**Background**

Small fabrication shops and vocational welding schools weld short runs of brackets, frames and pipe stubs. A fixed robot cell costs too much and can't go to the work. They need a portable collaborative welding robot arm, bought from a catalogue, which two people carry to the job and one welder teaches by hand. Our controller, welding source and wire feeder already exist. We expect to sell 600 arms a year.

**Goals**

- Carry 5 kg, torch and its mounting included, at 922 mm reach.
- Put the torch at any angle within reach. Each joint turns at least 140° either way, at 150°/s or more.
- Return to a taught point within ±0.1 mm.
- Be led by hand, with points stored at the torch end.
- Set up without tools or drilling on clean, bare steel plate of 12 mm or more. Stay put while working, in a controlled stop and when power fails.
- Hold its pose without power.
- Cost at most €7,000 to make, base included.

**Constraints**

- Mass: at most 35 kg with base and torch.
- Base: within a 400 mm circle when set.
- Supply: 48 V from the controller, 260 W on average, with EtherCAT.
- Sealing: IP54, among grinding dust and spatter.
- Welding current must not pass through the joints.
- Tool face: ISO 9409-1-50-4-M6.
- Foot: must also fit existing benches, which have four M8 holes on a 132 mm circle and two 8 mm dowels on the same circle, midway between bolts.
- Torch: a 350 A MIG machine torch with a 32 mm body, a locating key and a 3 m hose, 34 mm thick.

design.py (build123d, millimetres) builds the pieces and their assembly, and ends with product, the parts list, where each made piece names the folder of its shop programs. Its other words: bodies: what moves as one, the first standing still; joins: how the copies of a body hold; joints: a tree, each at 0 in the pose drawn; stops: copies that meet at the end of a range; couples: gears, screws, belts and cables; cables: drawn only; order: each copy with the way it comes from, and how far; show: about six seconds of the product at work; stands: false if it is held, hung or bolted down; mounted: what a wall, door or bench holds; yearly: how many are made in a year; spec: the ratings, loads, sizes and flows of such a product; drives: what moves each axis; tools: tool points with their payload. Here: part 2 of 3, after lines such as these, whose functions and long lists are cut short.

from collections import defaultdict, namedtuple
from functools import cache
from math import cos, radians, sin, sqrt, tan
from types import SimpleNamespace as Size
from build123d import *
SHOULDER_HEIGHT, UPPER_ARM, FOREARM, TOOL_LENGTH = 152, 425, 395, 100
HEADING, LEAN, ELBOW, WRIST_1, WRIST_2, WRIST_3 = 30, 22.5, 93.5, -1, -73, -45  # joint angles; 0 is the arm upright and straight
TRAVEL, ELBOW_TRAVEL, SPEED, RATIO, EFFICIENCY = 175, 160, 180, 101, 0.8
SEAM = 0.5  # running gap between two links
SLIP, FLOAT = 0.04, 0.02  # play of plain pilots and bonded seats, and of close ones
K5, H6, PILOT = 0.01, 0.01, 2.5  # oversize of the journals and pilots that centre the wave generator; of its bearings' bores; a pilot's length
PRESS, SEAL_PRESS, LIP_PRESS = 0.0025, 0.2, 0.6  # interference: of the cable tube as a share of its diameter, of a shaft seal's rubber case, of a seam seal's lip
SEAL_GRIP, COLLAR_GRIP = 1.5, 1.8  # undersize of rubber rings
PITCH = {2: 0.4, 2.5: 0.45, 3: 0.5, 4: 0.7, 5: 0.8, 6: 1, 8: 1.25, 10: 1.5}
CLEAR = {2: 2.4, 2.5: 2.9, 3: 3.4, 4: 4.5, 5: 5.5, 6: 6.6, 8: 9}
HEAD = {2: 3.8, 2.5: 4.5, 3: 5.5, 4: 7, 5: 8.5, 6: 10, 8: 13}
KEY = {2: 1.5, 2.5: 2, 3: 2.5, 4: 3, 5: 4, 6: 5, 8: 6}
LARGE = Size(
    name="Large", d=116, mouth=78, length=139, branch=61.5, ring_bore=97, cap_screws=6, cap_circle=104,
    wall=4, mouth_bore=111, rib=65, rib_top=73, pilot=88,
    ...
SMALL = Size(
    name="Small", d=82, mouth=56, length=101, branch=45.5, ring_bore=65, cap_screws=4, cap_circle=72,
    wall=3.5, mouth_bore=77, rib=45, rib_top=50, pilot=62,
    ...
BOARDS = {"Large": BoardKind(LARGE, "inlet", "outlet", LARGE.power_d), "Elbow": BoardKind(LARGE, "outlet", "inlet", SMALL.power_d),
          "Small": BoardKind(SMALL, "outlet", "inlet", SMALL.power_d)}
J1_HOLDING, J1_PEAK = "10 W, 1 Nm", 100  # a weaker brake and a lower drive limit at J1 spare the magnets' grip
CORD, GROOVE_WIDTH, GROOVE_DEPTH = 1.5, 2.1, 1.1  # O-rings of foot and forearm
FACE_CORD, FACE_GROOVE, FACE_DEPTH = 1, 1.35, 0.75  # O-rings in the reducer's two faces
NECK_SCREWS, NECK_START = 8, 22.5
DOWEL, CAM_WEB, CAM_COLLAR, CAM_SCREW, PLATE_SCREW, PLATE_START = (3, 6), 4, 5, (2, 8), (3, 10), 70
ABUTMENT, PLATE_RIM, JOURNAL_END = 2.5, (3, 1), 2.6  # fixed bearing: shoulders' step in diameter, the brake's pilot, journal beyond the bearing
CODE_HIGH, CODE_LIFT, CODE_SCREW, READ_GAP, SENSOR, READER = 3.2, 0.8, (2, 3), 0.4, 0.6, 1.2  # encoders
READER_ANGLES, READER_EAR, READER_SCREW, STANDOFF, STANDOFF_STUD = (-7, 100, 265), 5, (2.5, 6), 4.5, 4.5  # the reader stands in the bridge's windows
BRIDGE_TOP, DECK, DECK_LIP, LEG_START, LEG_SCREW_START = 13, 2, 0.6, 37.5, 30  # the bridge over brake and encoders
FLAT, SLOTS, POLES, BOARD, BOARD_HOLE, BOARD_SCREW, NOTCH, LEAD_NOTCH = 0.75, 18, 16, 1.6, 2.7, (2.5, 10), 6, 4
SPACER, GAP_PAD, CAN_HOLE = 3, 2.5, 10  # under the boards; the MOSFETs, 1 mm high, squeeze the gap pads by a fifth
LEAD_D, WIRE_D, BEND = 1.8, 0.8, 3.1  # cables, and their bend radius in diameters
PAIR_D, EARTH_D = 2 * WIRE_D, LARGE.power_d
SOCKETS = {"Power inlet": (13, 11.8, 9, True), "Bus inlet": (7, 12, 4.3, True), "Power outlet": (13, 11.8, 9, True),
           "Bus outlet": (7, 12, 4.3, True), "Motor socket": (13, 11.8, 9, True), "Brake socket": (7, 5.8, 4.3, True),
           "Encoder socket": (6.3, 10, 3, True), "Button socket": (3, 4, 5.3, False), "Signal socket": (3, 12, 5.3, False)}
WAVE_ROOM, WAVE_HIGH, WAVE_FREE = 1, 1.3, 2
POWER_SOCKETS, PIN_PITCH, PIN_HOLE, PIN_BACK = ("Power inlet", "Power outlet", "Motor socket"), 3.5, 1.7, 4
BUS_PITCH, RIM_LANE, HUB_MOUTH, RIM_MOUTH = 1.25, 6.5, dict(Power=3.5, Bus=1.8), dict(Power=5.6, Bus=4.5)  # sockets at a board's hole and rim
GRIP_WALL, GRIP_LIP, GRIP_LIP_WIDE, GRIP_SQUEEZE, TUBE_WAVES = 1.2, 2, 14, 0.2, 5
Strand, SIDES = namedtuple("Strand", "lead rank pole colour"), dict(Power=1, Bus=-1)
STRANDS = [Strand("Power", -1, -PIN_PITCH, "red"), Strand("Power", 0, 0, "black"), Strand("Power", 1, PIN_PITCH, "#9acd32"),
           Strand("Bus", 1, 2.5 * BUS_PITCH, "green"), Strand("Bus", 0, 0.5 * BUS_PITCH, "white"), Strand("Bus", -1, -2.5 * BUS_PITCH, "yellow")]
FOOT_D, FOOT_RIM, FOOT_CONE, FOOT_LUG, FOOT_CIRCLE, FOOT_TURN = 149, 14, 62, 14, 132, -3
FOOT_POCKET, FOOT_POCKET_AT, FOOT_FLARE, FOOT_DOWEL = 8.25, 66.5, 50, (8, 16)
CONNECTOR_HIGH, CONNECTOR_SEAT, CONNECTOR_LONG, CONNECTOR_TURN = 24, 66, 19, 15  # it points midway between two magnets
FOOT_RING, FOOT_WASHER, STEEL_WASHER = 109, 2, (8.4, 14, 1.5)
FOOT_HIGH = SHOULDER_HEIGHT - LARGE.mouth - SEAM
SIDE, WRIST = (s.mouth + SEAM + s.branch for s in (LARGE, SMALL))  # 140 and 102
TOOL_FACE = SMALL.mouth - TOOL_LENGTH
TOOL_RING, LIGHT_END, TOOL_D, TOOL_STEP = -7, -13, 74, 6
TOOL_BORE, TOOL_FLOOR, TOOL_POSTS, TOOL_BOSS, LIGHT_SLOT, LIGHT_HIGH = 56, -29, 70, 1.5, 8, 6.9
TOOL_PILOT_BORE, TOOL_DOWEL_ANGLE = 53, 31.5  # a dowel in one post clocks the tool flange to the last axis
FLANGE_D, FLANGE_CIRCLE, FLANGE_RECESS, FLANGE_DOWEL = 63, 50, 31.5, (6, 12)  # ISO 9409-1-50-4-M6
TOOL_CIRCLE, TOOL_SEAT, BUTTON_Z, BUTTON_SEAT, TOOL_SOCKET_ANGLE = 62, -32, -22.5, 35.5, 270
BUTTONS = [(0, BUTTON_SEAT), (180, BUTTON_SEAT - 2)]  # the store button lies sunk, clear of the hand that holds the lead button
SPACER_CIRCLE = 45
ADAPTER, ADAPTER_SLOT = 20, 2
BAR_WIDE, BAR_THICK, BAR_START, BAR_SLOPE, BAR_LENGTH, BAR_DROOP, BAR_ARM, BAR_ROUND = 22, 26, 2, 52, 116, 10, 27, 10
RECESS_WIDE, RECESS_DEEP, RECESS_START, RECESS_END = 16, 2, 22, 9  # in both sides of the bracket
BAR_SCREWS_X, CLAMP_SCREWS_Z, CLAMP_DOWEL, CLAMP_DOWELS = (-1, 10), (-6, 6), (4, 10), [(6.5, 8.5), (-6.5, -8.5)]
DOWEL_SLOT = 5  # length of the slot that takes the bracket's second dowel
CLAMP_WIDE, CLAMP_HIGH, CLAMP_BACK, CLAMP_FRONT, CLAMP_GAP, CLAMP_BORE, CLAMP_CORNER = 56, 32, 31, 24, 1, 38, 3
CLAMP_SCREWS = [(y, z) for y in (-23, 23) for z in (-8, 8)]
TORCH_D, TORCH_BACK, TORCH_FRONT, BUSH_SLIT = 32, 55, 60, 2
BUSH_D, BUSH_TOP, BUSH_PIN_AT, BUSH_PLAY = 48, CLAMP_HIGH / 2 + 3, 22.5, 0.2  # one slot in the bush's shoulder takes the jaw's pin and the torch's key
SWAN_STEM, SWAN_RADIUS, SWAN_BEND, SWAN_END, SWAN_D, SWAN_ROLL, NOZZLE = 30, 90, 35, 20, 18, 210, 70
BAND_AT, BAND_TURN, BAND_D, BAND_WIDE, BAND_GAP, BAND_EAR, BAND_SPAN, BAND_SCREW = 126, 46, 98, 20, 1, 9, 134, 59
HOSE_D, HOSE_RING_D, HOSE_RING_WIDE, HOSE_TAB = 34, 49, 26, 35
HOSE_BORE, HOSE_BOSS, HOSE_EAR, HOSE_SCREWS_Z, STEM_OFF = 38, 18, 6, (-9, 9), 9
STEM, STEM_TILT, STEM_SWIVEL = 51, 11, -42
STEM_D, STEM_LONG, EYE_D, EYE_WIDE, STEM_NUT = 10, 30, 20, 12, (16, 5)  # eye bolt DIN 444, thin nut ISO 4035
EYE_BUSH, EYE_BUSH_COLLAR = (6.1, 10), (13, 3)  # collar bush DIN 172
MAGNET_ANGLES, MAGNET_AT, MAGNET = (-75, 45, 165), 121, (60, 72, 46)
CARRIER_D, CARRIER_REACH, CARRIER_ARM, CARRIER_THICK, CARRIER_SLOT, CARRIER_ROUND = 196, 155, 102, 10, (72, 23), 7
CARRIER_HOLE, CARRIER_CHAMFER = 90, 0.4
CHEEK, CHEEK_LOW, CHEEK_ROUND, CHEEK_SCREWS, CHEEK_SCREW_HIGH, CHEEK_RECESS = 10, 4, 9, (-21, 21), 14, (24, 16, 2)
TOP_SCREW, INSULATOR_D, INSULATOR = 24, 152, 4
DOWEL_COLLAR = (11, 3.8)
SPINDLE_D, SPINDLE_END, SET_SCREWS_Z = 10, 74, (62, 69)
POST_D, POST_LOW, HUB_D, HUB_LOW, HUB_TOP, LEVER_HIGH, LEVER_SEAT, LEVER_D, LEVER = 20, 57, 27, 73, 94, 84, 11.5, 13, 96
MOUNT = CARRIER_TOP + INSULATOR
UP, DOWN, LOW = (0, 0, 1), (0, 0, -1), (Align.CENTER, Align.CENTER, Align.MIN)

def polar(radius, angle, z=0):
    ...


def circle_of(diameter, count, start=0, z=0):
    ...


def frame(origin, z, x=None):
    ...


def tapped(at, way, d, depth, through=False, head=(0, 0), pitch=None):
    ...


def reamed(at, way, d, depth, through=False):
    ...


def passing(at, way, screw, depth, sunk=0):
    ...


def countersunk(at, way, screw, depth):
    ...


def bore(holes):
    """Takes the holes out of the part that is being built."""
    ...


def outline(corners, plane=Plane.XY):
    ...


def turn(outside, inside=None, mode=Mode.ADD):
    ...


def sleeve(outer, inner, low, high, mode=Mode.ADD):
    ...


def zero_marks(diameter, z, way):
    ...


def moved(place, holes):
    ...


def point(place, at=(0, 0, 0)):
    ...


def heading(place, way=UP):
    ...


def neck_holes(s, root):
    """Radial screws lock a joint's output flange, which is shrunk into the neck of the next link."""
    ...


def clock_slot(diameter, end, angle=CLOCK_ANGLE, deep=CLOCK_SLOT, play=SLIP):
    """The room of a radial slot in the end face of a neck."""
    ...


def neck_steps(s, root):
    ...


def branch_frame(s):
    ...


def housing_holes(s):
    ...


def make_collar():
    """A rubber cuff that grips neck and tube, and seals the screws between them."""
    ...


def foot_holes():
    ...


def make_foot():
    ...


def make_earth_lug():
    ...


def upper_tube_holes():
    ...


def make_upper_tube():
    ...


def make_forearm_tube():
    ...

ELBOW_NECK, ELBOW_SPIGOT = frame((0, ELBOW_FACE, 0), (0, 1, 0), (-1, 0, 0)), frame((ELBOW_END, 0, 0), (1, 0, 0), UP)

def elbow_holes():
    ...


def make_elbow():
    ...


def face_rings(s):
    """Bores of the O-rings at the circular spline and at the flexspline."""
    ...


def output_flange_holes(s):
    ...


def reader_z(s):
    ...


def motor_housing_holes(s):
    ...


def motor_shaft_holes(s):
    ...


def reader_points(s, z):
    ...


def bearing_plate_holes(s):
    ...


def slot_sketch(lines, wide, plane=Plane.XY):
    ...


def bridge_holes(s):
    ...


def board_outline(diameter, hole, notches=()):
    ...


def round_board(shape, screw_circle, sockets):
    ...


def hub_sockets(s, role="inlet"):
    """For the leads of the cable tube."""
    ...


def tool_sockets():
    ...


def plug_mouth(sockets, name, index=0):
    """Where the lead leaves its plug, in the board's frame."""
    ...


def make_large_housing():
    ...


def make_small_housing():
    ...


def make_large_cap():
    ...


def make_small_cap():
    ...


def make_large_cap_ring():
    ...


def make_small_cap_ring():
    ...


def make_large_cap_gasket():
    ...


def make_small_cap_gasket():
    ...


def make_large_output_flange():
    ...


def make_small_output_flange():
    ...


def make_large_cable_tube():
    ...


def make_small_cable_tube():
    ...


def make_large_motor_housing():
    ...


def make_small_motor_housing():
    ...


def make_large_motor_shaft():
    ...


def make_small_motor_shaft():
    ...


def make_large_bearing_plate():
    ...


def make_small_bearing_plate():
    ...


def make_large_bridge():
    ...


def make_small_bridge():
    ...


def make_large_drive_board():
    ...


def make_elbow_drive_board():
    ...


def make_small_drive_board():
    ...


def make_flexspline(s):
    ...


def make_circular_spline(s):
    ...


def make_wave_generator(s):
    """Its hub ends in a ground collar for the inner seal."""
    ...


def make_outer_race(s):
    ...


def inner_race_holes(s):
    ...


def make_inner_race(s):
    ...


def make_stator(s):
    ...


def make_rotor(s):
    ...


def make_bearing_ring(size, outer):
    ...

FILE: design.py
def make_wave_washer(s):
    """Higher than the gap in which it presses on the floating front bearing."""
    wide, thick = s.wave_strip
    with BuildPart() as part:
        for half in (0, 180):
            for a in range(half, half + 181, 15):
                rise = thick / 2 + (WAVE_HIGH - thick) * (1 - cos(radians(s.waves * a))) / 2
                with BuildSketch(Plane(polar((s.bearing[1] - wide) / 2 - 0.2, a, rise), x_dir=polar(1, a), z_dir=polar(1, a - 90))):
                    Rectangle(wide, thick)
            loft(ruled=True)
    return part.part


def make_snap_ring(s):
    inside, outside, thick = s.snap_ring
    with BuildPart() as part:
        sleeve(outside, inside, 0, thick)
        Box(outside, 3, 2 * thick, align=(Align.MIN, Align.CENTER, Align.CENTER), mode=Mode.SUBTRACT)
    return part.part


def make_shaft_seal(size):
    shaft, outside, wide = size
    with BuildPart() as part:
        turn([(outside + SEAL_PRESS, 0), (outside + SEAL_PRESS, wide, 0.4)], [(outside - 2, 0), (outside - 2, wide - 1), (shaft + 3, wide - 1), (shaft + 2, 0.5), (shaft, 0.5), (shaft, 1.2), (shaft + 1.5, wide)])
    return part.part


def make_seam_seal(s):
    with BuildPart() as part:
        turn([(s.neck + 2.4, 0), (s.neck + 2.4, 1), (s.mouth_bore + LIP_PRESS, 1.6), (s.mouth_bore + LIP_PRESS, 2.1), (s.neck + 2, s.lip)], [(s.neck - SEAL_GRIP, 0), (s.neck - SEAL_GRIP, s.lip)])
    return part.part


def brake_holes(s):
    """Through the outer pole, clear of the winding."""
    return [passing(p, DOWN, s.brake_screw[0], s.brake_end - s.brake) for p in circle_of(s.brake_circle, 3, 0, s.brake_end)]


def make_brake(s):
    """Counter plate, three spacers, and the armature with its coil body."""
    with BuildPart() as part:
        sleeve(s.brake_d, s.bearing[1] - ABUTMENT, s.brake, s.brake + 2)
        with Locations(circle_of(s.brake_circle, 3, 0, s.brake + 2)):
            Cylinder(HEAD[s.brake_screw[0]] / 2, 2.2, align=LOW)
        sleeve(s.brake_d, s.brake_seat + 7, s.brake + 4.2, s.brake_end)
        sleeve(s.brake_d, s.brake_d - 1, s.brake + 6, s.brake + 6.3, Mode.SUBTRACT)
        bore(brake_holes(s))
    return part.part


def make_brake_disc(s):
    relief = s.brake + JOURNAL_END + 0.6
    with BuildPart() as part:
        turn([(s.brake_circle - 6, s.brake + 2.1), (s.brake_circle - 6, s.brake + 4.1), (s.brake_seat + 5, s.brake + 4.1), (s.brake_seat + 5, s.brake + 10)])
        with BuildSketch(Plane.XY.offset(s.brake)):
            Circle(s.brake_seat / 2)
            Rectangle(s.brake_seat - 2 * FLAT + SLIP, s.brake_seat + 1, mode=Mode.INTERSECT)
        extrude(amount=10, mode=Mode.SUBTRACT)
        turn([(s.bearing[0] + 0.6, s.brake), (s.bearing[0] + 0.6, relief), (s.brake_seat, relief), (s.brake_seat - 2, relief + 1)], mode=Mode.SUBTRACT)
    return part.part


def code_ring_hole(s):
    return [tapped((0, s.code_d / 2, CODE_HIGH / 2), (0, -1, 0), CODE_SCREW[0], (s.code_d - s.brake_seat + 2) / 2, True)]


def make_code_ring(s, seat, holes):
    with BuildPart() as part:
        turn([(s.code_d, 0), (s.code_d, CODE_HIGH)], [(seat, 0, 0.2), (seat, CODE_HIGH)])
        if holes:
            bore(holes)
    return part.part


def make_reader(s):
    """A board with a sensor on each face. Its three ears reach past the brake, unevenly spaced so that it fits one way only."""
    with BuildPart() as part:
        with BuildSketch(Plane.XY.offset(reader_z(s))):
            Circle(s.reader_d / 2)
            add(slot_sketch([(p / 2, p) for p in reader_points(s, 0)], READER_EAR))
            Circle(s.tube / 2 + 1.5, mode=Mode.SUBTRACT)
            with Locations(reader_points(s, 0)):
                Circle(READER_SCREW[0] / 2 + 0.05, mode=Mode.SUBTRACT)
        extrude(amount=READER)
        with Locations((s.code_d / 2 - 2.5, 0, reader_z(s) + READER / 2)):
            Box(4, 5, READER + 2 * SENSOR)
    return part.part


def standoff_hole(s):
    return [tapped((0, 0, reader_z(s) - s.brake), DOWN, READER_SCREW[0], READER_SCREW[1] + 1)]


def make_standoff(s):
    with BuildPart() as part:
        with BuildSketch():
            RegularPolygon(STANDOFF / 2, 6, major_radius=False)
        extrude(amount=reader_z(s) - s.brake)
        turn([(READER_SCREW[0], -STANDOFF_STUD, 0.3), (READER_SCREW[0], 0)])
        bore(standoff_hole(s))
    return part.part


def make_gap_pad(s):
    with BuildPart() as part:
        Box(s.pad, s.pad, GAP_PAD, align=LOW)
    return part.part


def strand_d(strand, power_d):
    return power_d if strand.lead == "Power" else PAIR_D


def in_ring(s, strand):
    """A strand's place in the bundle that runs through a joint."""
    return polar(s.lay, SIDES[strand.lead] * (90 - 60 * strand.rank))


def in_row(s, strand):
    """Its place where the two leads change sides, passing between each other."""
    return s.lay * Vector(2 * strand.rank + SIDES[strand.lead] / 2, -SIDES[strand.lead] / 6)


def hub_pole(s, strand):
    return plug_mouth(hub_sockets(s), f"{strand.lead} inlet") + (strand.pole, 0, 0)


def in_grip(s, strand):
    return Vector(s.drop, SIDES[strand.lead] * (RIM_LANE + strand.rank * PIN_PITCH))


def make_bushing(s, power_d, spot):
    """A grommet in the board's hole. It grips each strand, so that the twist stays off the plugs."""
    hole = s.board_hole
    with BuildPart() as part:
        turn([(hole, -0.5), (hole + 1, -0.2), (hole + 1, 0), (hole + 0.3, 0), (hole + 0.3, BOARD), (hole + 2, BOARD), (hole + 2, BOARD + 0.5)],
             [(hole - 1.5, -0.5), (hole - 1.5, 0.2), (0, 0.2), (0, BOARD), (hole - 1.5, BOARD), (hole - 1.5, BOARD + 0.5)])
        for strand in STRANDS:
            d, at, pole = strand_d(strand, power_d), spot(s, strand), hub_pole(s, strand)
            way, low = (Vector(pole.X, pole.Y) - at).normalized(), pole.Z - BEND * d
            with BuildSketch(Plane.XY.offset(low)) as section, Locations(at):
                Circle(d / 2)
            revolve(axis=Axis(at + way * BEND * d + (0, 0, low), Vector(UP).cross(way)), revolution_arc=90, mode=Mode.SUBTRACT)
            extrude(section.sketch, -BOARD, mode=Mode.SUBTRACT)
    return part.part


def make_harness_grip(s):
    """A comb whose lips clip over the rim of the bridge's deck. It holds the strands that come from the side branch, just short of their plugs."""
    rim, back = s.pilot / 2 - 0.3, s.drop + s.power_d / 2 + GRIP_WALL
    with BuildPart() as part:
        with BuildSketch():
            Rectangle(back, 2 * (RIM_LANE + PIN_PITCH + GRIP_WALL) + s.power_d, align=(Align.MIN, Align.CENTER))
            Circle(rim, mode=Mode.SUBTRACT)
            Rectangle(back, GRIP_LIP_WIDE, align=(Align.MIN, Align.CENTER))
            Circle(rim - GRIP_LIP, mode=Mode.SUBTRACT)
            for strand in STRANDS:
                with Locations(in_grip(s, strand)):
                    Circle(strand_d(strand, s.power_d) / 2, mode=Mode.SUBTRACT)
        extrude(amount=DECK / 2 + GRIP_WALL, both=True)
        Cylinder(rim, DECK - 2 * GRIP_SQUEEZE, mode=Mode.SUBTRACT)
    return part.part


def make_lead_grommet(s):
    with BuildPart() as part:
        sleeve(NOTCH + 0.4, 2.2 * s.phase_d, s.plate, s.brake)
    return part.part


def make_socket(name):
    """A keyed socket with its plug latched in."""
    long, wide, high, angled = SOCKETS[name]
    with BuildPart() as part:
        if angled:
            with Locations((0.2 * long, 0, 0)):
                Box(0.6 * long, wide, high, align=LOW)
            with Locations((0, 0, 0.4)):
                Box(long, wide - 1.2, high - 1.2, align=LOW)
                Box(0.8 * long, wide / 3, high - 0.4, align=LOW)
        else:
            Box(long, wide, 0.6 * high, align=LOW)
            Box(long - 1.2, wide - 1.2, high, align=LOW)
            Box(long / 2, wide / 3, 0.9 * high, align=(Align.MIN, Align.CENTER, Align.MIN))
    return part.part


# ================================================================ tool end
def tool_neck_section():
    s, pilot, end, seat = SMALL, TOOL_BORE - SLIP, TOOL_RING - PILOT, TOOL_RING - TOOL_BOSS
    return ([(pilot, end, 0.3), (pilot, TOOL_RING), (s.d - 1, TOOL_RING, 1), (s.d - 1, -SEAM, 0.3), *neck_steps(s, -SEAM)],
            [(TOOL_PILOT_BORE, end), (TOOL_PILOT_BORE, seat), (24, seat, 0.5), (24, s.flange - 0.5, 0.5), (s.neck_bore, s.flange - 0.5), (s.neck_bore, s.neck_length - SEAM, 0.8)])


def tool_dowel_point():
    return polar((TOOL_BORE + TOOL_POSTS) / 4, TOOL_DOWEL_ANGLE, TOOL_RING)


def tool_neck_holes():
    return dict(flange=[tapped(p, UP, 3, 5.8) for p in circle_of(TOOL_CIRCLE, 8, NECK_START, TOOL_RING)],
                clock=[reamed(tool_dowel_point(), UP, DOWEL[0], DOWEL[1] / 2)],
                board=[tapped(p, UP, BOARD_SCREW[0], 6.5) for p in circle_of(SPACER_CIRCLE, 4, 45, TOOL_RING - TOOL_BOSS)],
                neck=neck_holes(SMALL, -SEAM), marks=zero_marks(SMALL.d - 1, -SEAM, DOWN))


def make_tool_neck():
    with BuildPart() as part:
        turn(*tool_neck_section())
        add(clock_slot(SMALL.neck, SMALL.neck_length - SEAM), mode=Mode.SUBTRACT)
        bore(every(tool_neck_holes()))
    return part.part


def make_light_ring():
    """Soft and translucent: squeezed between neck and flange, it also seals the windows."""
    with BuildPart() as part:
        turn([(TOOL_D + 4.5, 0), (TOOL_D + 4.45, 1.2), (TOOL_D + 0.6, LIGHT_HIGH)], [(TOOL_POSTS + 0.5, 0), (TOOL_POSTS + 0.3, LIGHT_HIGH, 0.3)])
    return part.part


def tool_flange_section():
    step = TOOL_FACE + TOOL_STEP
    return ([(FLANGE_D, TOOL_FACE, 0.5), (FLANGE_D, step), (TOOL_D, step, 0.8), (TOOL_D, LIGHT_END), (TOOL_POSTS, LIGHT_END), (TOOL_POSTS, TOOL_RING, 0.4)],
            [(FLANGE_RECESS, TOOL_FACE, 0.5), (FLANGE_RECESS, step), (0, step), (0, TOOL_FLOOR), (TOOL_BORE, TOOL_FLOOR), (TOOL_BORE, TOOL_RING, 0.3)])


def tool_flange_holes():
    wall = BUTTON_SEAT - TOOL_BORE / 2 + 1
    return dict(screws=[passing(p, UP, 3, TOOL_RING - TOOL_FACE, TOOL_SEAT - TOOL_FACE) for p in circle_of(TOOL_CIRCLE, 8, NECK_START, TOOL_FACE)],
                tool=[tapped(p, UP, 6, 10) for p in circle_of(FLANGE_CIRCLE, 4, 45, TOOL_FACE)],
                dowel=[reamed(polar(FLANGE_CIRCLE / 2, 90, TOOL_FACE), UP, FLANGE_DOWEL[0], 7)],
                clock=[reamed(tool_dowel_point(), DOWN, DOWEL[0], DOWEL[1] / 2 + 0.5)],
                buttons=[tapped(polar(TOOL_D / 2, a, BUTTON_Z), polar(-1, a), 12, wall, True, (16, TOOL_D / 2 - seat), 0.75) for a, seat in BUTTONS],
                socket=[tapped(polar(TOOL_D / 2, TOOL_SOCKET_ANGLE, BUTTON_Z), polar(-1, TOOL_SOCKET_ANGLE), 8, wall, True, (13, TOOL_D / 2 - BUTTON_SEAT), 1)])


def make_tool_flange():
    with BuildPart() as part:
        turn(*tool_flange_section())
        with Locations((0, 0, LIGHT_END + 1)), PolarLocations(TOOL_CIRCLE / 2, 8):  # windows between lamps and light ring
            Box(16, LIGHT_SLOT, 10, align=LOW, mode=Mode.SUBTRACT)
        bore(every(tool_flange_holes()))
    return part.part


def tool_outline():
    return board_outline(TOOL_BORE - 2, SMALL.board_hole)


def make_tool_board():
    return round_board(tool_outline(), SPACER_CIRCLE, tool_sockets())


def make_spacer():
    with BuildPart() as part:
        sleeve(5, 2.7, 0, SPACER)
    return part.part


def make_button():
    with BuildPart() as part:
        turn([(9, -14), (9, -9), (12, -9), (12, 0), (14, 0), (14, 1.5, 0.6)])
        sleeve(9.6, 8.8, 0.7, 1.5, Mode.SUBTRACT)
    return part.part


def make_round_socket(thread, collar, inside, outside):
    with BuildPart() as part:
        turn([(thread, -inside, 0.5), (thread, 0), (collar, 0), (collar, outside, 0.5)])
        turn([(thread - 2, -2), (thread - 2, outside)], mode=Mode.SUBTRACT)
        with Locations(circle_of(thread / 2, 8, 0, -2)):
            Cylinder(thread / 20, 2.5, align=LOW)
    return part.part


# ================================================================ torch mount, torch and hose holder
BAR_TOP = ADAPTER_SLOT - ADAPTER
BAR_ROOT = Pos(BAR_START, 0, BAR_TOP) * Rot(0, BAR_SLOPE, 0)
BAR_KNEE = BAR_ROOT * Pos(BAR_LENGTH, 0, 0) * Rot(0, BAR_DROOP - BAR_SLOPE, 0)
BAR_END = BAR_KNEE * Pos(BAR_ARM, 0, 0)
SWAN_TIP = Pos(SWAN_RADIUS, 0, -SWAN_STEM) * Rot(0, -SWAN_BEND, 0) * Pos(-SWAN_RADIUS, 0, -SWAN_END)


def adapter_section():
    return ([(FLANGE_D, -ADAPTER, 1), (FLANGE_D, 0, 0.5), (FLANGE_RECESS - SLIP, 0), (FLANGE_RECESS - SLIP, 4, 0.5)], None)


def adapter_holes():
    return dict(tool=[passing(p, UP, 6, ADAPTER, 8) for p in circle_of(FLANGE_CIRCLE, 4, 45, -ADAPTER)],
                bracket=[passing((x, 0, 4), DOWN, 5, 4 + ADAPTER, 10) for x in BAR_SCREWS_X],
                dowel=[reamed(polar(FLANGE_CIRCLE / 2, 90), DOWN, FLANGE_DOWEL[0], FLANGE_DOWEL[1] / 2)])


def make_torch_adapter():
    with BuildPart() as part:
        turn(*adapter_section())
        with Locations((0, 0, -ADAPTER)):
            Box(2 * FLANGE_D, BAR_WIDE + 0.1, 2 * ADAPTER_SLOT, mode=Mode.SUBTRACT)
        bore(every(adapter_holes()))
    return part.part


def bracket_corners():
    half, top, mitre = BAR_THICK / 2, BAR_THICK / 2 / sin(radians(BAR_SLOPE)), BAR_THICK / 2 * tan(radians(BAR_SLOPE - BAR_DROOP) / 2)
    arm = [(point(BAR_KNEE, (x, 0, z)), r) for x, z, r in ((-mitre, -half, -BAR_ROUND), (BAR_ARM, -half, 0), (BAR_ARM, half, 0), (mitre, half, -BAR_ROUND))]
    return [(BAR_START - top, BAR_TOP, -1), *((p.X, p.Z, r) for p, r in arm), (BAR_START + top, BAR_TOP)]


def bracket_holes():
    return dict(top=[tapped((x, 0, BAR_TOP), DOWN, 5, 9.5) for x in BAR_SCREWS_X], end=moved(BAR_END, [tapped((0, 0, z), (-1, 0, 0), 5, 11) for z in CLAMP_SCREWS_Z]),
                dowels=moved(BAR_END, [reamed((0, y, z), (-1, 0, 0), CLAMP_DOWEL[0], CLAMP_DOWEL[1] / 2 + 0.5) for y, z in CLAMP_DOWELS]))


def recess_line():
    """The middle of the side recesses follows the crank."""
    return [point(BAR_ROOT, (RECESS_START, 0, 0)), point(BAR_KNEE), point(BAR_KNEE, (RECESS_END, 0, 0))]


def make_torch_bracket():
    line = [Vector(p.X, p.Z) for p in recess_line()]
    with BuildPart() as part:
        extrude(outline(bracket_corners(), Plane.XZ), BAR_WIDE / 2, both=True)
        for side in (-1, 1):
            extrude(slot_sketch(zip(line, line[1:]), RECESS_WIDE, Plane.XZ.offset(side * BAR_WIDE / 2)), RECESS_DEEP, both=True, mode=Mode.SUBTRACT)
        bore(every(bracket_holes()))
    return part.part


def clamp_sketch(length):
    """One jaw of the torch clamp, reaching along x."""
    near, half = CLAMP_GAP / 2 * length / abs(length), CLAMP_WIDE / 2
    with BuildSketch(mode=Mode.PRIVATE) as sketch:
        with Locations(((near + length) / 2, 0)):
            Rectangle(abs(length - near), 2 * half)
        chamfer(sketch.vertices().group_by(Axis.X)[-1 if length > 0 else 0], CLAMP_CORNER if length < 0 else 0.5)
        Circle(CLAMP_BORE / 2, mode=Mode.SUBTRACT)
    return sketch.sketch


def torch_clamp_holes():
    return dict(bracket=[passing((-CLAMP_BORE / 2 + 4, 0, z), (-1, 0, 0), 5, CLAMP_BACK - CLAMP_BORE / 2 + 4, 9.5) for z in CLAMP_SCREWS_Z],
                cap=[tapped((-CLAMP_GAP / 2, y, z), (-1, 0, 0), 4, 10) for y, z in CLAMP_SCREWS],
                dowel=[reamed((-CLAMP_BACK, *CLAMP_DOWELS[0]), (1, 0, 0), CLAMP_DOWEL[0], CLAMP_DOWEL[1] / 2)],
                pin=[reamed((-BUSH_PIN_AT, 0, CLAMP_HIGH / 2), DOWN, DOWEL[0], DOWEL[1] / 2 + 0.5)])


def dowel_slot():
    """The first dowel locates the jaw. The second only clocks it, in a slot that points at the first."""
    first, second = (Vector(p) for p in CLAMP_DOWELS)
    wide = CLAMP_DOWEL[0] + FLOAT
    half = (second - first).normalized() * (DOWEL_SLOT - wide) / 2
    return slot_sketch([(second - half, second + half)], wide, Plane.YZ.offset(-CLAMP_BACK))


def make_torch_clamp():
    with BuildPart() as part:
        extrude(clamp_sketch(-CLAMP_BACK), CLAMP_HIGH / 2, both=True)
        extrude(dowel_slot(), CLAMP_DOWEL[1] / 2, (1, 0, 0), mode=Mode.SUBTRACT)
        bore(every(torch_clamp_holes()))
    return part.part


def clamp_cap_holes():
    return dict(cap=[passing((CLAMP_FRONT, y, z), (-1, 0, 0), 4, CLAMP_FRONT, 7.5) for y, z in CLAMP_SCREWS])


def make_clamp_cap():
    with BuildPart() as part:
        extrude(clamp_sketch(CLAMP_FRONT), CLAMP_HIGH / 2, both=True)
        bore(every(clamp_cap_holes()))
    return part.part


def torch_bush_section():
    return ([(CLAMP_BORE, -CLAMP_HIGH / 2, 0.5), (CLAMP_BORE, CLAMP_HIGH / 2), (BUSH_D, CLAMP_HIGH / 2), (BUSH_D, BUSH_TOP, 0.5)],
            [(TORCH_D, -CLAMP_HIGH / 2, 0.5), (TORCH_D, BUSH_TOP, 0.5)])


def make_torch_bush():
    with BuildPart() as part:
        turn(*torch_bush_section())
        Box(BUSH_SLIT, CLAMP_BORE, 2 * CLAMP_HIGH, align=(Align.CENTER, Align.MIN, Align.CENTER), mode=Mode.SUBTRACT)
        add(clock_slot(BUSH_D, BUSH_TOP, deep=BUSH_TOP - CLAMP_HIGH / 2, play=BUSH_PLAY), mode=Mode.SUBTRACT)
    return part.part


def make_torch_body():
    with BuildPart() as part:
        turn([(26, -TORCH_FRONT), (TORCH_D, -TORCH_FRONT + 15), (TORCH_D, BUSH_TOP), (42, BUSH_TOP, 1), (42, TORCH_BACK, 2)])
        with Locations((-TORCH_D / 2, 0, BUSH_TOP)):  # locating key
            Box(8, DOWEL[0], 5)
        bore([tapped((0, 0, -TORCH_FRONT), UP, 16, 16, pitch=1)])
    return part.part


def make_torch_neck():
    with BuildPart() as part:
        with BuildLine(Plane.XZ):
            stem = Line((0, 0), (0, -SWAN_STEM))
            bend = JernArc(stem @ 1, stem % 1, SWAN_RADIUS, SWAN_BEND)
            Line(bend @ 1, bend @ 1 + (bend % 1) * SWAN_END)
        with BuildSketch():
            Circle(SWAN_D / 2)
        sweep()
        turn([(25, -14, 1), (25, 0), (16, 0), (16, 14, 0.6)])
        with Locations(SWAN_TIP * Pos(0, 0, -6)):
            Cylinder(7, 12)
        with Locations(SWAN_TIP * Pos(0, 0, -27)):  # gas diffuser
            Cylinder(5.5, 30)
        bore(moved(SWAN_TIP, [tapped((0, 0, -42), UP, 6, 9)]))
    return part.part


def make_contact_tip():
    with BuildPart() as part:
        turn([(1.2, -40), (1.2, -28), (4, -28), (8, -20), (8, 0), (6, 0), (6, 7, 0.5)])
    return part.part


def make_gas_nozzle():
    with BuildPart() as part:
        turn([(17, -NOZZLE), (24, -NOZZLE + 24), (24, 0, 1)], [(14, -NOZZLE), (20, -NOZZLE + 24), (20, -14), (14, -14), (14, 0)])
    return part.part


def make_hose_plug():
    with BuildPart() as part:
        turn([(HOSE_D + 3, 0), (48, 50), (48, 95), (54, 95, 1), (54, 120, 1), (34, 120), (34, 126), (15, 126), (15, 145, 1)])
    return part.part


def band_sketch():
    with BuildSketch(mode=Mode.PRIVATE) as sketch:
        Circle(BAND_D / 2)
        Rectangle(BAND_SPAN, 2 * BAND_EAR)
        fillet([v for v in sketch.vertices() if abs(v.X) < BAND_D / 2], 3.5)
        Circle(SMALL.d / 2, mode=Mode.SUBTRACT)
        split(bisect_by=Plane.XZ.offset(-BAND_GAP / 2), keep=Keep.BOTTOM)
    return sketch.sketch


def band_holes():
    return dict(free=[passing((BAND_SCREW, BAND_EAR, 0), (0, -1, 0), 6, BAND_EAR)], held=[tapped((-BAND_SCREW, BAND_GAP / 2, 0), (0, 1, 0), 6, BAND_EAR - BAND_GAP / 2, True)])


def make_band_half():
    with BuildPart() as part:
        extrude(band_sketch(), BAND_WIDE / 2, both=True)
        bore(every(band_holes()))
    return part.part


def hose_ring_sketch():
    with BuildSketch(mode=Mode.PRIVATE) as sketch:
        Circle(HOSE_RING_D / 2)
        Rectangle(HOSE_TAB, 2 * HOSE_BOSS, align=(Align.MAX, Align.CENTER))
        Rectangle(HOSE_TAB, 2 * HOSE_EAR, align=(Align.MIN, Align.CENTER))
        fillet([v for v in sketch.vertices() if abs(v.X) < HOSE_RING_D / 2], 3.3)
        Circle(HOSE_BORE / 2, mode=Mode.SUBTRACT)
        split(bisect_by=Plane.XZ.offset(-BAND_GAP / 2), keep=Keep.BOTTOM)
    return sketch.sketch


def hose_ring_holes():
    x = HOSE_TAB - 4.5
    return dict(stem=[tapped((-HOSE_TAB, STEM_OFF, 0), (1, 0, 0), STEM_D, HOSE_TAB - 12, True)], free=[passing((x, HOSE_EAR, z), (0, -1, 0), 4, HOSE_EAR) for z in HOSE_SCREWS_Z],
                held=[tapped((-x, BAND_GAP / 2, z), (0, 1, 0), 4, 7) for z in HOSE_SCREWS_Z])


def make_hose_ring_half():
    with BuildPart() as part:
        extrude(hose_ring_sketch(), HOSE_RING_WIDE / 2, both=True)
        bore(every(hose_ring_holes()))
    return part.part


def make_hose_liner():
    with BuildPart() as part:
        sleeve(HOSE_BORE + 0.8, HOSE_D, -HOSE_RING_WIDE / 2 - 1, HOSE_RING_WIDE / 2 + 1)
        Box(HOSE_BORE, BAND_GAP, 2 * HOSE_RING_WIDE, align=(Align.MIN, Align.CENTER, Align.CENTER), mode=Mode.SUBTRACT)
    return part.part


def make_eye_bolt():
    with BuildPart() as part:
        turn([(EYE_D, -EYE_WIDE / 2, -2), (EYE_D, EYE_WIDE / 2, -2)])
        Cylinder(STEM_D / 2, STEM_LONG, rotation=(0, 90, 0), align=LOW)
        chamfer(part.faces().sort_by(Axis.X)[-1].edges(), 1)
        Cylinder(STEM_D / 2, EYE_WIDE, mode=Mode.SUBTRACT)
    return part.part


def make_eye_bush():
    """Centres the eye on the band's screw, whose head bears on its collar."""
    (hole, long), (collar, high) = EYE_BUSH, EYE_BUSH_COLLAR
    with BuildPart() as part:
        turn([(STEM_D, high - long, 0.5), (STEM_D, 0), (collar, 0), (collar, high, 0.3)], [(hole, high - long), (hole, high, 0.4)])
    return part.part


# ================================================================ magnetic base
STATIONS = [Rot(0, 0, a) * Pos(MAGNET_AT, 0, 0) for a in MAGNET_ANGLES]


def carrier_sketch():
    with BuildSketch(mode=Mode.PRIVATE) as sketch:
        Circle(CARRIER_D / 2)
        with Locations([Rot(0, 0, a) for a in MAGNET_ANGLES]):
            Rectangle(CARRIER_REACH, CARRIER_ARM, align=(Align.MIN, Align.CENTER))
        fillet([v for v in sketch.vertices() if abs(v.Y) > 0.01], CARRIER_ROUND)
        Circle(CARRIER_HOLE / 2, mode=Mode.SUBTRACT)
        with Locations(STATIONS):
            SlotOverall(*CARRIER_SLOT, rotation=90, mode=Mode.SUBTRACT)
    return sketch.sketch


def carrier_holes():
    top, side = CARRIER_THICK, (MAGNET[1] + CHEEK) / 2
    return dict(cheeks=[h for at in STATIONS for h in moved(at, [countersunk((x, y, top), DOWN, 5, top) for x in CHEEK_SCREWS for y in (-side, side)])],
                magnets=[passing(point(at, (TOP_SCREW, 0, top)), DOWN, 6, top) for at in STATIONS],
                foot=[tapped(p, DOWN, 8, top, True) for p in circle_of(FOOT_CIRCLE, 4, 45, top)],
                dowels=[reamed(p, DOWN, FOOT_DOWEL[0], (FOOT_DOWEL[1] - INSULATOR) / 2) for p in circle_of(FOOT_CIRCLE, 2, 0, top)])


def make_carrier():
    with BuildPart() as part:
        extrude(carrier_sketch(), CARRIER_THICK)
        chamfer(part.faces().filter_by(Plane.XY).edges(), CARRIER_CHAMFER)
        bore(every(carrier_holes()))
    return part.part

def insulator_sketch():
    with BuildSketch(mode=Mode.PRIVATE) as sketch:
        Circle(INSULATOR_D / 2)
        with Locations(circle_of(FOOT_CIRCLE, 4, 45)):
            Circle(CLEAR[8] / 2, mode=Mode.SUBTRACT)
        with Locations(circle_of(FOOT_CIRCLE, 2)):
            Circle(DOWEL_COLLAR[0] / 2 + 0.5, mode=Mode.SUBTRACT)
    return sketch.sketch


def make_insulator():
    with BuildPart() as part:
        extrude(insulator_sketch(), INSULATOR)
    return part.part


def make_insulating_washer():
    with BuildPart() as part:
        turn([(8.9, -6), (8.9, 0), (15, 0), (15, FOOT_WASHER)], [(8.1, -6), (8.1, FOOT_WASHER)])
    return part.part


def make_steel_washer():
    inside, outside, thick = STEEL_WASHER
    with BuildPart() as part:
        sleeve(outside, inside, 0, thick)
    return part.part


def make_insulating_dowel():
    """Its collar lies in the insulator, trapped between carrier and foot."""
    d, end, (collar, high) = FOOT_DOWEL[0] - 0.03, (FOOT_DOWEL[1] - INSULATOR) / 2 - 0.5, DOWEL_COLLAR
    with BuildPart() as part:
        turn([(d, -end, 0.8), (d, 0), (collar, 0), (collar, high), (d, high), (d, FOOT_DOWEL[1] - end, 0.8)])
    return part.part


def cheek_corners():
    half = MAGNET[0] / 2
    return [(-half, CHEEK_LOW, -CHEEK_ROUND), (half, CHEEK_LOW, -CHEEK_ROUND), (half, MAGNET[2]), (-half, MAGNET[2])]


def cheek_recess():
    with BuildSketch(mode=Mode.PRIVATE) as sketch:
        with Locations((0, MAGNET[2] - CHEEK_RECESS[1])):
            RectangleRounded(*CHEEK_RECESS[:2], 3.5)
    return sketch.sketch


def cheek_holes():
    return dict(magnet=[passing((x, CHEEK_SCREW_HIGH, CHEEK), DOWN, 6, CHEEK) for x in CHEEK_SCREWS], top=[tapped((x, MAGNET[2], CHEEK / 2), (0, -1, 0), 5, 12) for x in CHEEK_SCREWS])


def make_cheek():
    with BuildPart() as part:
        extrude(outline(cheek_corners()), CHEEK, UP)
        extrude(Pos(0, 0, CHEEK) * cheek_recess(), CHEEK_RECESS[2], DOWN, mode=Mode.SUBTRACT)
        bore(every(cheek_holes()))
    return part.part


def magnet_holes():
    return [tapped((TOP_SCREW, 0, MAGNET[2]), DOWN, 6, 12), *(tapped((x, side * MAGNET[1] / 2, CHEEK_SCREW_HIGH), (0, -side, 0), 6, 12) for x in CHEEK_SCREWS for side in (-1, 1))]


def make_magnet():
    with BuildPart() as part:
        Box(*MAGNET, align=LOW)
        chamfer(part.edges().filter_by(Axis.Z), 2)
        Box(16, MAGNET[1], 6, mode=Mode.SUBTRACT)  # gap between the pole shoes
        turn([(32.2, 7.9), (32.2, 40.1), (SPINDLE_D + 0.1, 40.1), (SPINDLE_D + 0.1, MAGNET[2])], mode=Mode.SUBTRACT)
        with BuildSketch(Plane.XY.offset(22)):  # half a turn of room for the stop lug
            Circle(21)
            split(bisect_by=Plane.YZ.offset(-2))
        extrude(amount=6, mode=Mode.SUBTRACT)
        bore(magnet_holes())
    return part.part


def make_magnet_rotor():
    with BuildPart() as part:
        turn([(32, 8), (32, 40), (SPINDLE_D - SLIP, 40), (SPINDLE_D - SLIP, SPINDLE_END, 0.5)])
        with Locations((0, -10, 25)):
            Box(4, 20, 5)
        with Locations((0, SPINDLE_D - 1, POST_LOW + 2)):
            Box(SPINDLE_D, SPINDLE_D, 20, align=LOW, mode=Mode.SUBTRACT)
    return part.part


def lever_hub_section():
    return ([(POST_D, POST_LOW, 0.5), (POST_D, HUB_LOW), (HUB_D, HUB_LOW, 1), (HUB_D, HUB_TOP, -3)], None)


def lever_hub_holes():
    return dict(spindle=[reamed((0, 0, POST_LOW), UP, SPINDLE_D, SPINDLE_END - POST_LOW)],
                lock=[tapped((0, POST_D / 2, z), (0, -1, 0), 5, 6, True) for z in SET_SCREWS_Z],
                lever=[tapped((0, -HUB_D / 2, LEVER_HIGH), (0, 1, 0), 8, 16, head=(LEVER_D + 1, HUB_D / 2 - LEVER_SEAT))])


def make_lever_hub():
    with BuildPart() as part:
        turn(*lever_hub_section())
        bore(every(lever_hub_holes()))
    return part.part


LEVER_THREAD, LEVER_RELIEF = 14, (6.2, 3)


def lever_section():
    return ([(8, -LEVER_THREAD, 1), (8, 0), (LEVER_D, 0, 0.3), (LEVER_D, LEVER, -2)], None)


def make_lever():
    with BuildPart() as part:
        turn(*lever_section())
        sleeve(9, LEVER_RELIEF[0], -LEVER_RELIEF[1], 0, Mode.SUBTRACT)
    return part.part


# ================================================================ standard parts
def make_screw(standard, d, length):
    shank, key = [(d, -length, 0.12 * d), (d, 0)], KEY[d]
    with BuildPart() as part:
        if standard == "ISO4762":
            top = d
            turn([*shank, (HEAD[d], 0), (HEAD[d], top, 0.1 * d)])
        elif standard == "ISO7380":
            top, head, key = 0.55 * d, {2.5: 4.7, 6: 10.5}[d], 0.8 * key
            turn([*shank, (head, 0), (head, 0.15 * top), (0.9 * head, 0.4 * top), (0.46 * head, top)])
        elif standard == "ISO10642":
            top, key = 0, 0.8 * key
            turn([shank[0], (d, -0.62 * d), (2.24 * d, 0)])
        else:
            top, key = 0, d / 2
            turn(shank)
        with BuildSketch(Plane.XY.offset(top)):
            RegularPolygon(key / 2, 6, major_radius=False)
        extrude(amount=-0.42 * d, mode=Mode.SUBTRACT)
    return part.part


def make_dowel(d, length):
    with BuildPart() as part:
        turn([(d, 0, d / 10), (d, length, d / 10)])
    return part.part


def make_nut():
    flats, high = STEM_NUT
    with BuildPart() as part:
        with BuildSketch():
            RegularPolygon(flats / 2, 6, major_radius=False, rotation=30)
            Circle(STEM_D / 2, mode=Mode.SUBTRACT)
        extrude(amount=high)
    return part.part


def make_o_ring(inside, cord=CORD):
    with BuildPart() as part:
        Torus((inside + cord) / 2, cord / 2)
    return part.part


def every(holes):
    return [hole for some in holes.values() for hole in some]


SIZES = {s.name: s for s in (LARGE, SMALL)}

# ================================================================ where the links stand
FOOT_AT = Pos(0, 0, MOUNT) * Rot(0, 0, FOOT_TURN)
SHOULDER_AT = Pos(0, 0, MOUNT + SHOULDER_HEIGHT) * Rot(0, 0, HEADING)
UPPER_AT = SHOULDER_AT * Rot(0, LEAN, 0) * Pos(0, SIDE, 0)
FOREARM_AT = UPPER_AT * Pos(0, -SIDE, UPPER_ARM) * Rot(0, ELBOW - 90, 0)
WRIST_1_AT = FOREARM_AT * Pos(FOREARM, WRIST, 0) * Rot(0, WRIST_1, 0)
WRIST_2_AT = WRIST_1_AT * Pos(WRIST, 0, 0) * Rot(WRIST_2 + 90, 0, 0)
TOOL_AT = WRIST_2_AT * Pos(0, 0, -SMALL.mouth) * Rot(0, 0, WRIST_3)
TOOL_BOARD_AT = TOOL_AT * Pos(0, 0, TOOL_RING - TOOL_BOSS - SPACER) * Rot(0, 180, 0)
FACE_AT = TOOL_AT * Pos(0, 0, TOOL_FACE)
CLAMP_AT = FACE_AT * BAR_END * Pos(CLAMP_BACK, 0, 0)
SWAN_AT = CLAMP_AT * Pos(0, 0, -TORCH_FRONT) * Rot(0, 0, SWAN_ROLL)
BAND_PLACE = FOREARM_AT * frame((BAND_AT, 0, 0), (-1, 0, 0), (0, -sin(radians(BAND_TURN)), -cos(radians(BAND_TURN))))
EYE_AT = BAND_PLACE * frame((BAND_SCREW, BAND_EAR + EYE_WIDE / 2, 0), (0, 1, 0), (1, 0, 0)) * Rot(0, 0, STEM_TILT)
HOSE_RING_AT = EYE_AT * Pos(STEM, 0, 0) * Rot(STEM_SWIVEL, 0, 0) * Pos(0, -STEM_OFF, 0)
HOSE_PLUG_AT = frame((-520, -335, 27), (-1, 0, 0))


def beyond_branch(s, place):
    return place * branch_frame(s) * Pos(0, 0, SEAM)


# at: the housing's place; out: the output's; shell, driven: the links that carry them; angle and travel in degrees.
Drive = namedtuple("Drive", "name size at out shell driven axis angle travel")
LINKS = ["base", "shoulder", "upper arm", "forearm", "wrist 1", "wrist 2", "tool"]
J1_AT = SHOULDER_AT * frame((0, 0, -LARGE.mouth), UP, (0, 1, 0))
J2_AT = UPPER_AT * frame((0, -LARGE.mouth, 0), (0, 1, 0), UP)
J3_AT = UPPER_AT * frame((0, -LARGE.mouth, UPPER_ARM), (0, 1, 0), DOWN)
J4_AT = FOREARM_AT * frame((FOREARM, SMALL.mouth, 0), (0, -1, 0), (-1, 0, 0))
J5_AT = WRIST_1_AT * frame((SMALL.mouth, 0, 0), (-1, 0, 0), (0, -1, 0))
J6_AT = WRIST_2_AT * frame((0, 0, -SMALL.mouth), UP, (-1, 0, 0))
AXES = [Drive("J1", LARGE, J1_AT, FOOT_AT * Pos(0, 0, FOOT_HIGH + SEAM), "shoulder", "base", Vector(UP), HEADING - FOOT_TURN, TRAVEL),
        Drive("J2", LARGE, J2_AT, beyond_branch(LARGE, J1_AT), "upper arm", "shoulder", heading(J2_AT), LEAN, TRAVEL),
        Drive("J3", LARGE, J3_AT, FOREARM_AT * ELBOW_NECK * Pos(0, 0, SEAM), "upper arm", "forearm", heading(J3_AT), ELBOW, ELBOW_TRAVEL),
        Drive("J4", SMALL, J4_AT, beyond_branch(SMALL, J5_AT), "forearm", "wrist 1", -heading(J4_AT), WRIST_1, TRAVEL),
        Drive("J5", SMALL, J5_AT, beyond_branch(SMALL, J6_AT), "wrist 1", "wrist 2", -heading(J5_AT), WRIST_2, TRAVEL),
        Drive("J6", SMALL, J6_AT, TOOL_AT, "wrist 2", "tool", heading(J6_AT), WRIST_3, TRAVEL)]
BOARD_OF = {"J1": "Large", "J2": "Large", "J3": "Elbow", "J4": "Small", "J5": "Small", "J6": "Small"}

# ================================================================ parts list
PIECES, SHAPES = {}, {}
WHITE, ALUMINIUM, BLACK = "#ece8e0 paint", "aluminium 6061-T6", "#1e1f24 paint"


def threads(holes):
    return [{"male": False, "d": h.d, "pitch": h.pitch, "from": h.at + h.way * h.head[1], "to": h.at + h.way * (h.head[1] + h.depth)} for h in holes if h.kind == "tap"]


def stud(d, pitch, start, end):
    return [{"male": True, "d": d, "pitch": pitch, "from": start, "to": end}]


def made(name, shape, material, finish, holes=None, more=()):
    PIECES[name], SHAPES[name] = {"folder": name.lower().replace(" ", "_"), "material": material, "finish": finish, "threads": [*threads(every(holes or {})), *more]}, (shape,)


def bought(name, shape, title, material, finish, grams, thread=()):
    PIECES[name], SHAPES[name] = {"bought": title, "material": material, "finish": finish, "grams": grams, "threads": list(thread)}, shape


def standard(name, title, *shape):
    PIECES[name], SHAPES[name] = {"bought": title}, shape
    return name


made("Carrier", make_carrier, ALUMINIUM, BLACK, carrier_holes())
made("Cheek", make_cheek, ALUMINIUM, BLACK, cheek_holes())
made("Lever hub", make_lever_hub, "free-cutting steel 11SMnPb30", "blackened steel", lever_hub_holes())
made("Lever", make_lever, "free-cutting steel 11SMnPb30", "blackened steel", more=stud(8, PITCH[8], (0, 0, -LEVER_RELIEF[1]), (0, 0, -LEVER_THREAD)))
made("Insulator", make_insulator, "phenolic laminate", "#d9c9a0 plastic")
made("Foot", make_foot, "aluminium A356", WHITE, foot_holes())
made("Upper tube", make_upper_tube, ALUMINIUM, WHITE, upper_tube_holes())
made("Collar", make_collar, "rubber EPDM", "#8c8a8c rubber")
made("Elbow", make_elbow, "aluminium A356", WHITE, elbow_holes())
made("Forearm tube", make_forearm_tube, ALUMINIUM, WHITE)
made("Tool neck", make_tool_neck, ALUMINIUM, "anodised aluminium", tool_neck_holes())
made("Light ring", make_light_ring, "TPU", "#b9ecd0 plastic")
made("Tool flange", make_tool_flange, ALUMINIUM, "anodised aluminium", tool_flange_holes())
made("Tool board", make_tool_board, "FR4", "green plastic")
made("Elbow drive board", make_elbow_drive_board, "FR4", "green plastic")
made("Torch adapter", make_torch_adapter, ALUMINIUM, "anodised aluminium")
made("Torch bracket", make_torch_bracket, ALUMINIUM, "anodised aluminium", bracket_holes())
made("Torch clamp", make_torch_clamp, ALUMINIUM, "anodised aluminium", torch_clamp_holes())
made("Clamp cap", make_clamp_cap, ALUMINIUM, "anodised aluminium")
made("Torch bush", make_torch_bush, "phenolic laminate", "brown plastic")
made("Band half", make_band_half, ALUMINIUM, BLACK, band_holes())
made("Hose ring half", make_hose_ring_half, ALUMINIUM, BLACK, hose_ring_holes())
SWITCHED = "switchable NdFeB magnet 60 x 72, 2.7 kN, half-turn spindle with detent"
bought("Magnet", (make_magnet,), SWITCHED, "mild steel S235", "#c42a3e paint", 1200, threads(magnet_holes()))
bought("Magnet rotor", (make_magnet_rotor,), SWITCHED, "mild steel S235", "steel", 215)
bought("Base connector", (make_round_socket, 20, 26, CONNECTOR_LONG, 14), "hybrid panel connector M20, 48 V 20 A with earth, 4 screened data poles and 2 stop poles, IP67", "brass C360", "nickel", 55,
       stud(20, 1.5, (0, 0, 0), (0, 0, -CONNECTOR_LONG)))
bought("Earth lug", (make_earth_lug,), "serrated crimp ring terminal 4.3 mm for 1.5 mm2", "copper", "zinc steel", 1)
bought("Tool socket", (make_round_socket, 8, 12, 14, 1.5), "M8 panel socket, 8 poles, 24 V 1.5 A", "brass C360", "black plastic", 6, stud(8, 1, (0, 0, 0), (0, 0, -14)))
bought("Button", (make_button,), "flat metal push button M12, IP65, 24 V 50 mA", "stainless steel 304", "stainless steel", 7, stud(12, 0.75, (0, 0, 0), (0, 0, -9)))
bought("Spacer", (make_spacer,), "solderable spacer 2.7 x 5 x 3", "brass C360", "brass", 0.35)
bought("Torch body", (make_torch_body,), "MIG machine torch body 350 A with locating key and 3 m hose", "PA6-GF30", "black plastic", 420, threads([tapped((0, 0, -TORCH_FRONT), UP, 16, 16, pitch=1)]))
bought("Torch neck", (make_torch_neck,), "MIG swan neck 35 degrees with gas diffuser, 350 A", "copper", "stainless steel", 260,
       stud(16, 1, (0, 0, 0), (0, 0, 14)) + stud(14, 1, point(SWAN_TIP), point(SWAN_TIP, (0, 0, -12))) + threads(moved(SWAN_TIP, [tapped((0, 0, -42), UP, 6, 9)])))
bought("Contact tip", (make_contact_tip,), "MIG contact tip M6 x 28 with 1.2 mm wire", "copper", "copper", 11, stud(6, 1, (0, 0, 0), (0, 0, 7)))
bought("Gas nozzle", (make_gas_nozzle,), "MIG gas nozzle 14 mm, insulated", "copper", "copper", 85, threads([tapped((0, 0, 0), DOWN, 14, 14, pitch=1)]))
bought("Hose plug", (make_hose_plug,), "Euro torch plug 350 A", "PA6-GF30", "black plastic", 280)
bought("Eye bolt", (make_eye_bolt,), f"eye bolt DIN 444 M{STEM_D}x{STEM_LONG}", "stainless steel 304", "stainless steel", 32, stud(STEM_D, PITCH[STEM_D], (EYE_D / 2, 0, 0), (STEM_LONG, 0, 0)))
bought("Stem nut", (make_nut,), f"thin hexagon nut ISO 4035 M{STEM_D}", "stainless steel 304", "stainless steel", 6, threads([tapped((0, 0, 0), UP, STEM_D, STEM_NUT[1])]))
bought("Eye bush", (make_eye_bush,), "collar bush DIN 172 A {} x {}".format(*EYE_BUSH), "case-hardening steel 16MnCr5", "blackened steel", 5)
bought("Hose liner", (make_hose_liner,), f"slit rubber clamp liner for a {HOSE_D} mm hose", "rubber EPDM", "black rubber", 8)
bought("Insulating washer", (make_insulating_washer,), "glass-epoxy insulating shoulder washer for an 8 mm bolt, 15 x 2", "FR4", "black plastic", 0.6)
bought("Steel washer", (make_steel_washer,), "hardened washer {} x {} x {}".format(*STEEL_WASHER), "steel C45", "blackened steel", 1.2)
bought("Insulating dowel", (make_insulating_dowel,), "insulating locating pin with shoulder, {} x {}".format(*FOOT_DOWEL), "PPS-GF40", "black plastic", 1.5)
standard("Foot O-ring", f"ORING {FOOT_RING}x{CORD}", make_o_ring, FOOT_RING)
standard("Forearm O-ring", f"ORING {SMALL.neck}x{CORD}", make_o_ring, SMALL.neck)
for name, title in {**dict.fromkeys(POWER_SOCKETS, "3 poles 20 A"), "Bus inlet": "JST GH 7 poles 1 A", "Bus outlet": "JST GH 7 poles 1 A",
                    "Brake socket": "JST GH 2 poles 1 A", "Encoder socket": "JST SH 8 poles", "Button socket": "JST SH 2 poles", "Signal socket": "JST SH 10 poles 1 A"}.items():
    bought(name, (make_socket, name), f"keyed {'angled' if SOCKETS[name][3] else 'upright'} board socket with plug, {title}", "PA6-GF30 V0", "yellow plastic" if "20 A" in title else "white plastic", 2 if "20 A" in title else 0.4)
for s in (LARGE, SMALL):
    n, g, large = s.name, s.grams, s is LARGE
    made(f"{n} housing", make_large_housing if large else make_small_housing, "aluminium A356", WHITE, housing_holes(s))
    made(f"{n} cap", make_large_cap if large else make_small_cap, "PC-ABS V0", "#ece8e0 plastic")
    made(f"{n} cap ring", make_large_cap_ring if large else make_small_cap_ring, "PC-ABS V0", "#e8481c plastic")
    made(f"{n} cap gasket", make_large_cap_gasket if large else make_small_cap_gasket, "foam", "black rubber")
    made(f"{n} output flange", make_large_output_flange if large else make_small_output_flange, ALUMINIUM, "aluminium", output_flange_holes(s))
    made(f"{n} cable tube", make_large_cable_tube if large else make_small_cable_tube, ALUMINIUM, "aluminium")
    made(f"{n} motor housing", make_large_motor_housing if large else make_small_motor_housing, ALUMINIUM, "aluminium", motor_housing_holes(s))
    made(f"{n} motor shaft", make_large_motor_shaft if large else make_small_motor_shaft, "alloy steel 42CrMo4", "steel", motor_shaft_holes(s))
    made(f"{n} bearing plate", make_large_bearing_plate if large else make_small_bearing_plate, ALUMINIUM, "aluminium", bearing_plate_holes(s))
    made(f"{n} bridge", make_large_bridge if large else make_small_bridge, ALUMINIUM, "aluminium", bridge_holes(s))
    made(f"{n} drive board", make_large_drive_board if large else make_small_drive_board, "FR4", "green plastic")
    gear = f"high-torque hat-type strain wave reducer size {s.gear_size}, 100:1, with crossed roller bearing, {s.gear_mean} Nm mean, {s.gear_peak} Nm peak"
    bought(f"{n} flexspline", (make_flexspline, s), gear, "alloy steel 42CrMo4", "steel", g["flexspline"])
    bought(f"{n} circular spline", (make_circular_spline, s), gear, "alloy steel 42CrMo4", "blackened steel", g["spline"])
    bought(f"{n} wave generator", (make_wave_generator, s), gear, "bearing steel 100Cr6", "steel", g["cam"])
    bought(f"{n} outer race", (make_outer_race, s), gear, "bearing steel 100Cr6", "steel", g["outer"])
    bought(f"{n} inner race", (make_inner_race, s), gear, "bearing steel 100Cr6", "steel", g["inner"], threads(inner_race_holes(s)))
    motor = f"frameless servo motor {s.stator_d} mm, 48 V, 3000 rpm, {s.torque} Nm, {s.motor}"
    bought(f"{n} stator", (make_stator, s), motor, "electrical steel M270-35A", "copper", g["stator"])
    bought(f"{n} rotor", (make_rotor, s), motor, "steel C45", "nickel", g["rotor"])
    for kit, holding, finish in ((n, s.holding, "zinc steel"), *([("J1", J1_HOLDING, "blackened steel")] if large else [])):
        brake = f"spring-applied hollow brake {s.brake_d} mm, 48 V, {holding}"
        bought(f"{kit} brake", (make_brake, s), brake, "mild steel S235", finish, g["brake"])
        bought(f"{kit} brake disc", (make_brake_disc, s), brake, "steel C45", "blackened steel", g["disc"])
    for ring, outer in (("inner", False), ("outer", True)):
        for piece, number, size, grams in (("bearing", s.bearing_name, s.bearing, 8 if large else 2), ("tube bearing", s.tube_bearing_name, s.tube_bearing, 1.4 if large else 0.7)):
            bought(f"{n} {piece} {ring} ring", (make_bearing_ring, size, outer), "ball bearing {}-2Z, {} x {} x {}".format(number, *size), "bearing steel 100Cr6", "steel", grams * (1 + outer))
    bought(f"{n} wave washer", (make_wave_washer, s), f"bearing preload wave washer for a {s.bearing[1]} mm bore, {WAVE_FREE} mm free height", "spring steel", "blackened steel", 0.7 if large else 0.2)
    bought(f"{n} snap ring", (make_snap_ring, s), f"shaft snap ring SW{s.bearing[0]}", "spring steel", "blackened steel", 2.5 if large else 1)
    for piece, size in (("shaft seal", s.seal), ("cam seal", s.cam_seal)):
        bought(f"{n} {piece}", (make_shaft_seal, size), "shaft seal {} x {} x {}".format(*size), "rubber NBR", "black rubber", 3)
    for piece, inside in zip(("spline O-ring", "flexspline O-ring"), face_rings(s)):
        standard(f"{n} {piece}", f"ORING {inside}x{FACE_CORD}", make_o_ring, inside, FACE_CORD)
    bought(f"{n} seam seal", (make_seam_seal, s), f"outside lip seal {s.neck} x {s.mouth_bore} x {s.lip}", "rubber NBR", "black rubber", 3)
    for piece, seat, kind, holes in (("motor", s.brake_seat - 2, "set screw hub, 17 bit", code_ring_hole(s)), ("output", s.tube_bearing[0], "plain hub, 20 bit absolute", [])):
        bought(f"{n} {piece} code ring", (make_code_ring, s, seat, holes), f"magnetic encoder ring {s.code_d} mm on a {kind}", "stainless steel 430", "dark grey plastic", g["code"], threads(holes))
    bought(f"{n} standoff", (make_standoff, s), f"hexagon standoff M{READER_SCREW[0]}, male-female, {reader_z(s) - s.brake:.0f} long", "brass C360", "nickel", 2.5 if large else 2.1,
           threads(standoff_hole(s)) + stud(READER_SCREW[0], PITCH[READER_SCREW[0]], (0, 0, 0), (0, 0, -STANDOFF_STUD)))
    bought(f"{n} encoder reader", (make_reader, s), f"dual encoder read head {s.reader_d} mm, SPI, 3.3 V", "FR4", "blue plastic", g["reader"])
    bought(f"{n} gap pad", (make_gap_pad, s), f"soft self-adhesive thermal gap pad {s.pad} x {s.pad} x {GAP_PAD}, 6 W/mK", "silicone", "grey rubber", 1.1 if large else 0.5)
    for springy in ("snap ring", "wave washer"):
        PIECES[f"{n} {springy}"]["flexible"] = True
    bought(f"{n} lead grommet", (make_lead_grommet, s), f"slit sleeve grommet for three {s.phase_d} mm wires in a {NOTCH} mm slot", "silicone", "black rubber", 0.1)
    bought(f"{n} harness grip", (make_harness_grip, s), f"edge clip for a {DECK} mm edge, with a slit comb for six wires to {s.power_d} mm", "silicone", "black rubber", 0.5)
for kind, s, d, spot in (*((kind, b.size, b.tube_power_d, in_ring) for kind, b in BOARDS.items()), ("Tool", SMALL, SMALL.power_d, in_row)):
    bought(f"{kind} cable bushing", (make_bushing, s, d, spot), f"slit strain relief grommet {s.board_hole} mm for six wires to {d} mm", "silicone", "black rubber", 0.5)

# ================================================================ copies, joins and order of assembly
PLACES, BODIES, JOINS, ORDER = defaultdict(list), defaultdict(list, {link: [] for link in LINKS}), [], []
JOINTS, COUPLES, DRIVES, STOPS, CABLES, FLANGES, DECKS = [], [], [], [], [], {}, {}
SCREW_NAMES = {"ISO4762": "Cap screw", "ISO7380": "Button screw", "ISO10642": "Countersunk screw", "ISO4026": "Set screw"}


def copy_of(piece, body, place):
    PLACES[piece].append(place)
    BODIES[body].append(f"{piece}-{len(PLACES[piece])}")
    return BODIES[body][-1]


def step(steps, copies, way, travel):
    steps.append({"put": copies, "from": way, "travel": travel} if steps else {"put": copies})


def fit(steps, piece, body, place, way=UP, travel=60, **joins):
    """Puts one copy on from a direction of its own frame; joins name the kind and the other copy."""
    name = copy_of(piece, body, place)
    step(steps, [name], heading(place, way), travel)
    JOINS.extend([name, other, kind] for kind, other in joins.items())
    return name


def fit_group(steps, name, inner, way, travel):
    steps += [{"group": name, "steps": inner}, {"put": ["@" + name], "from": way, "travel": travel}]
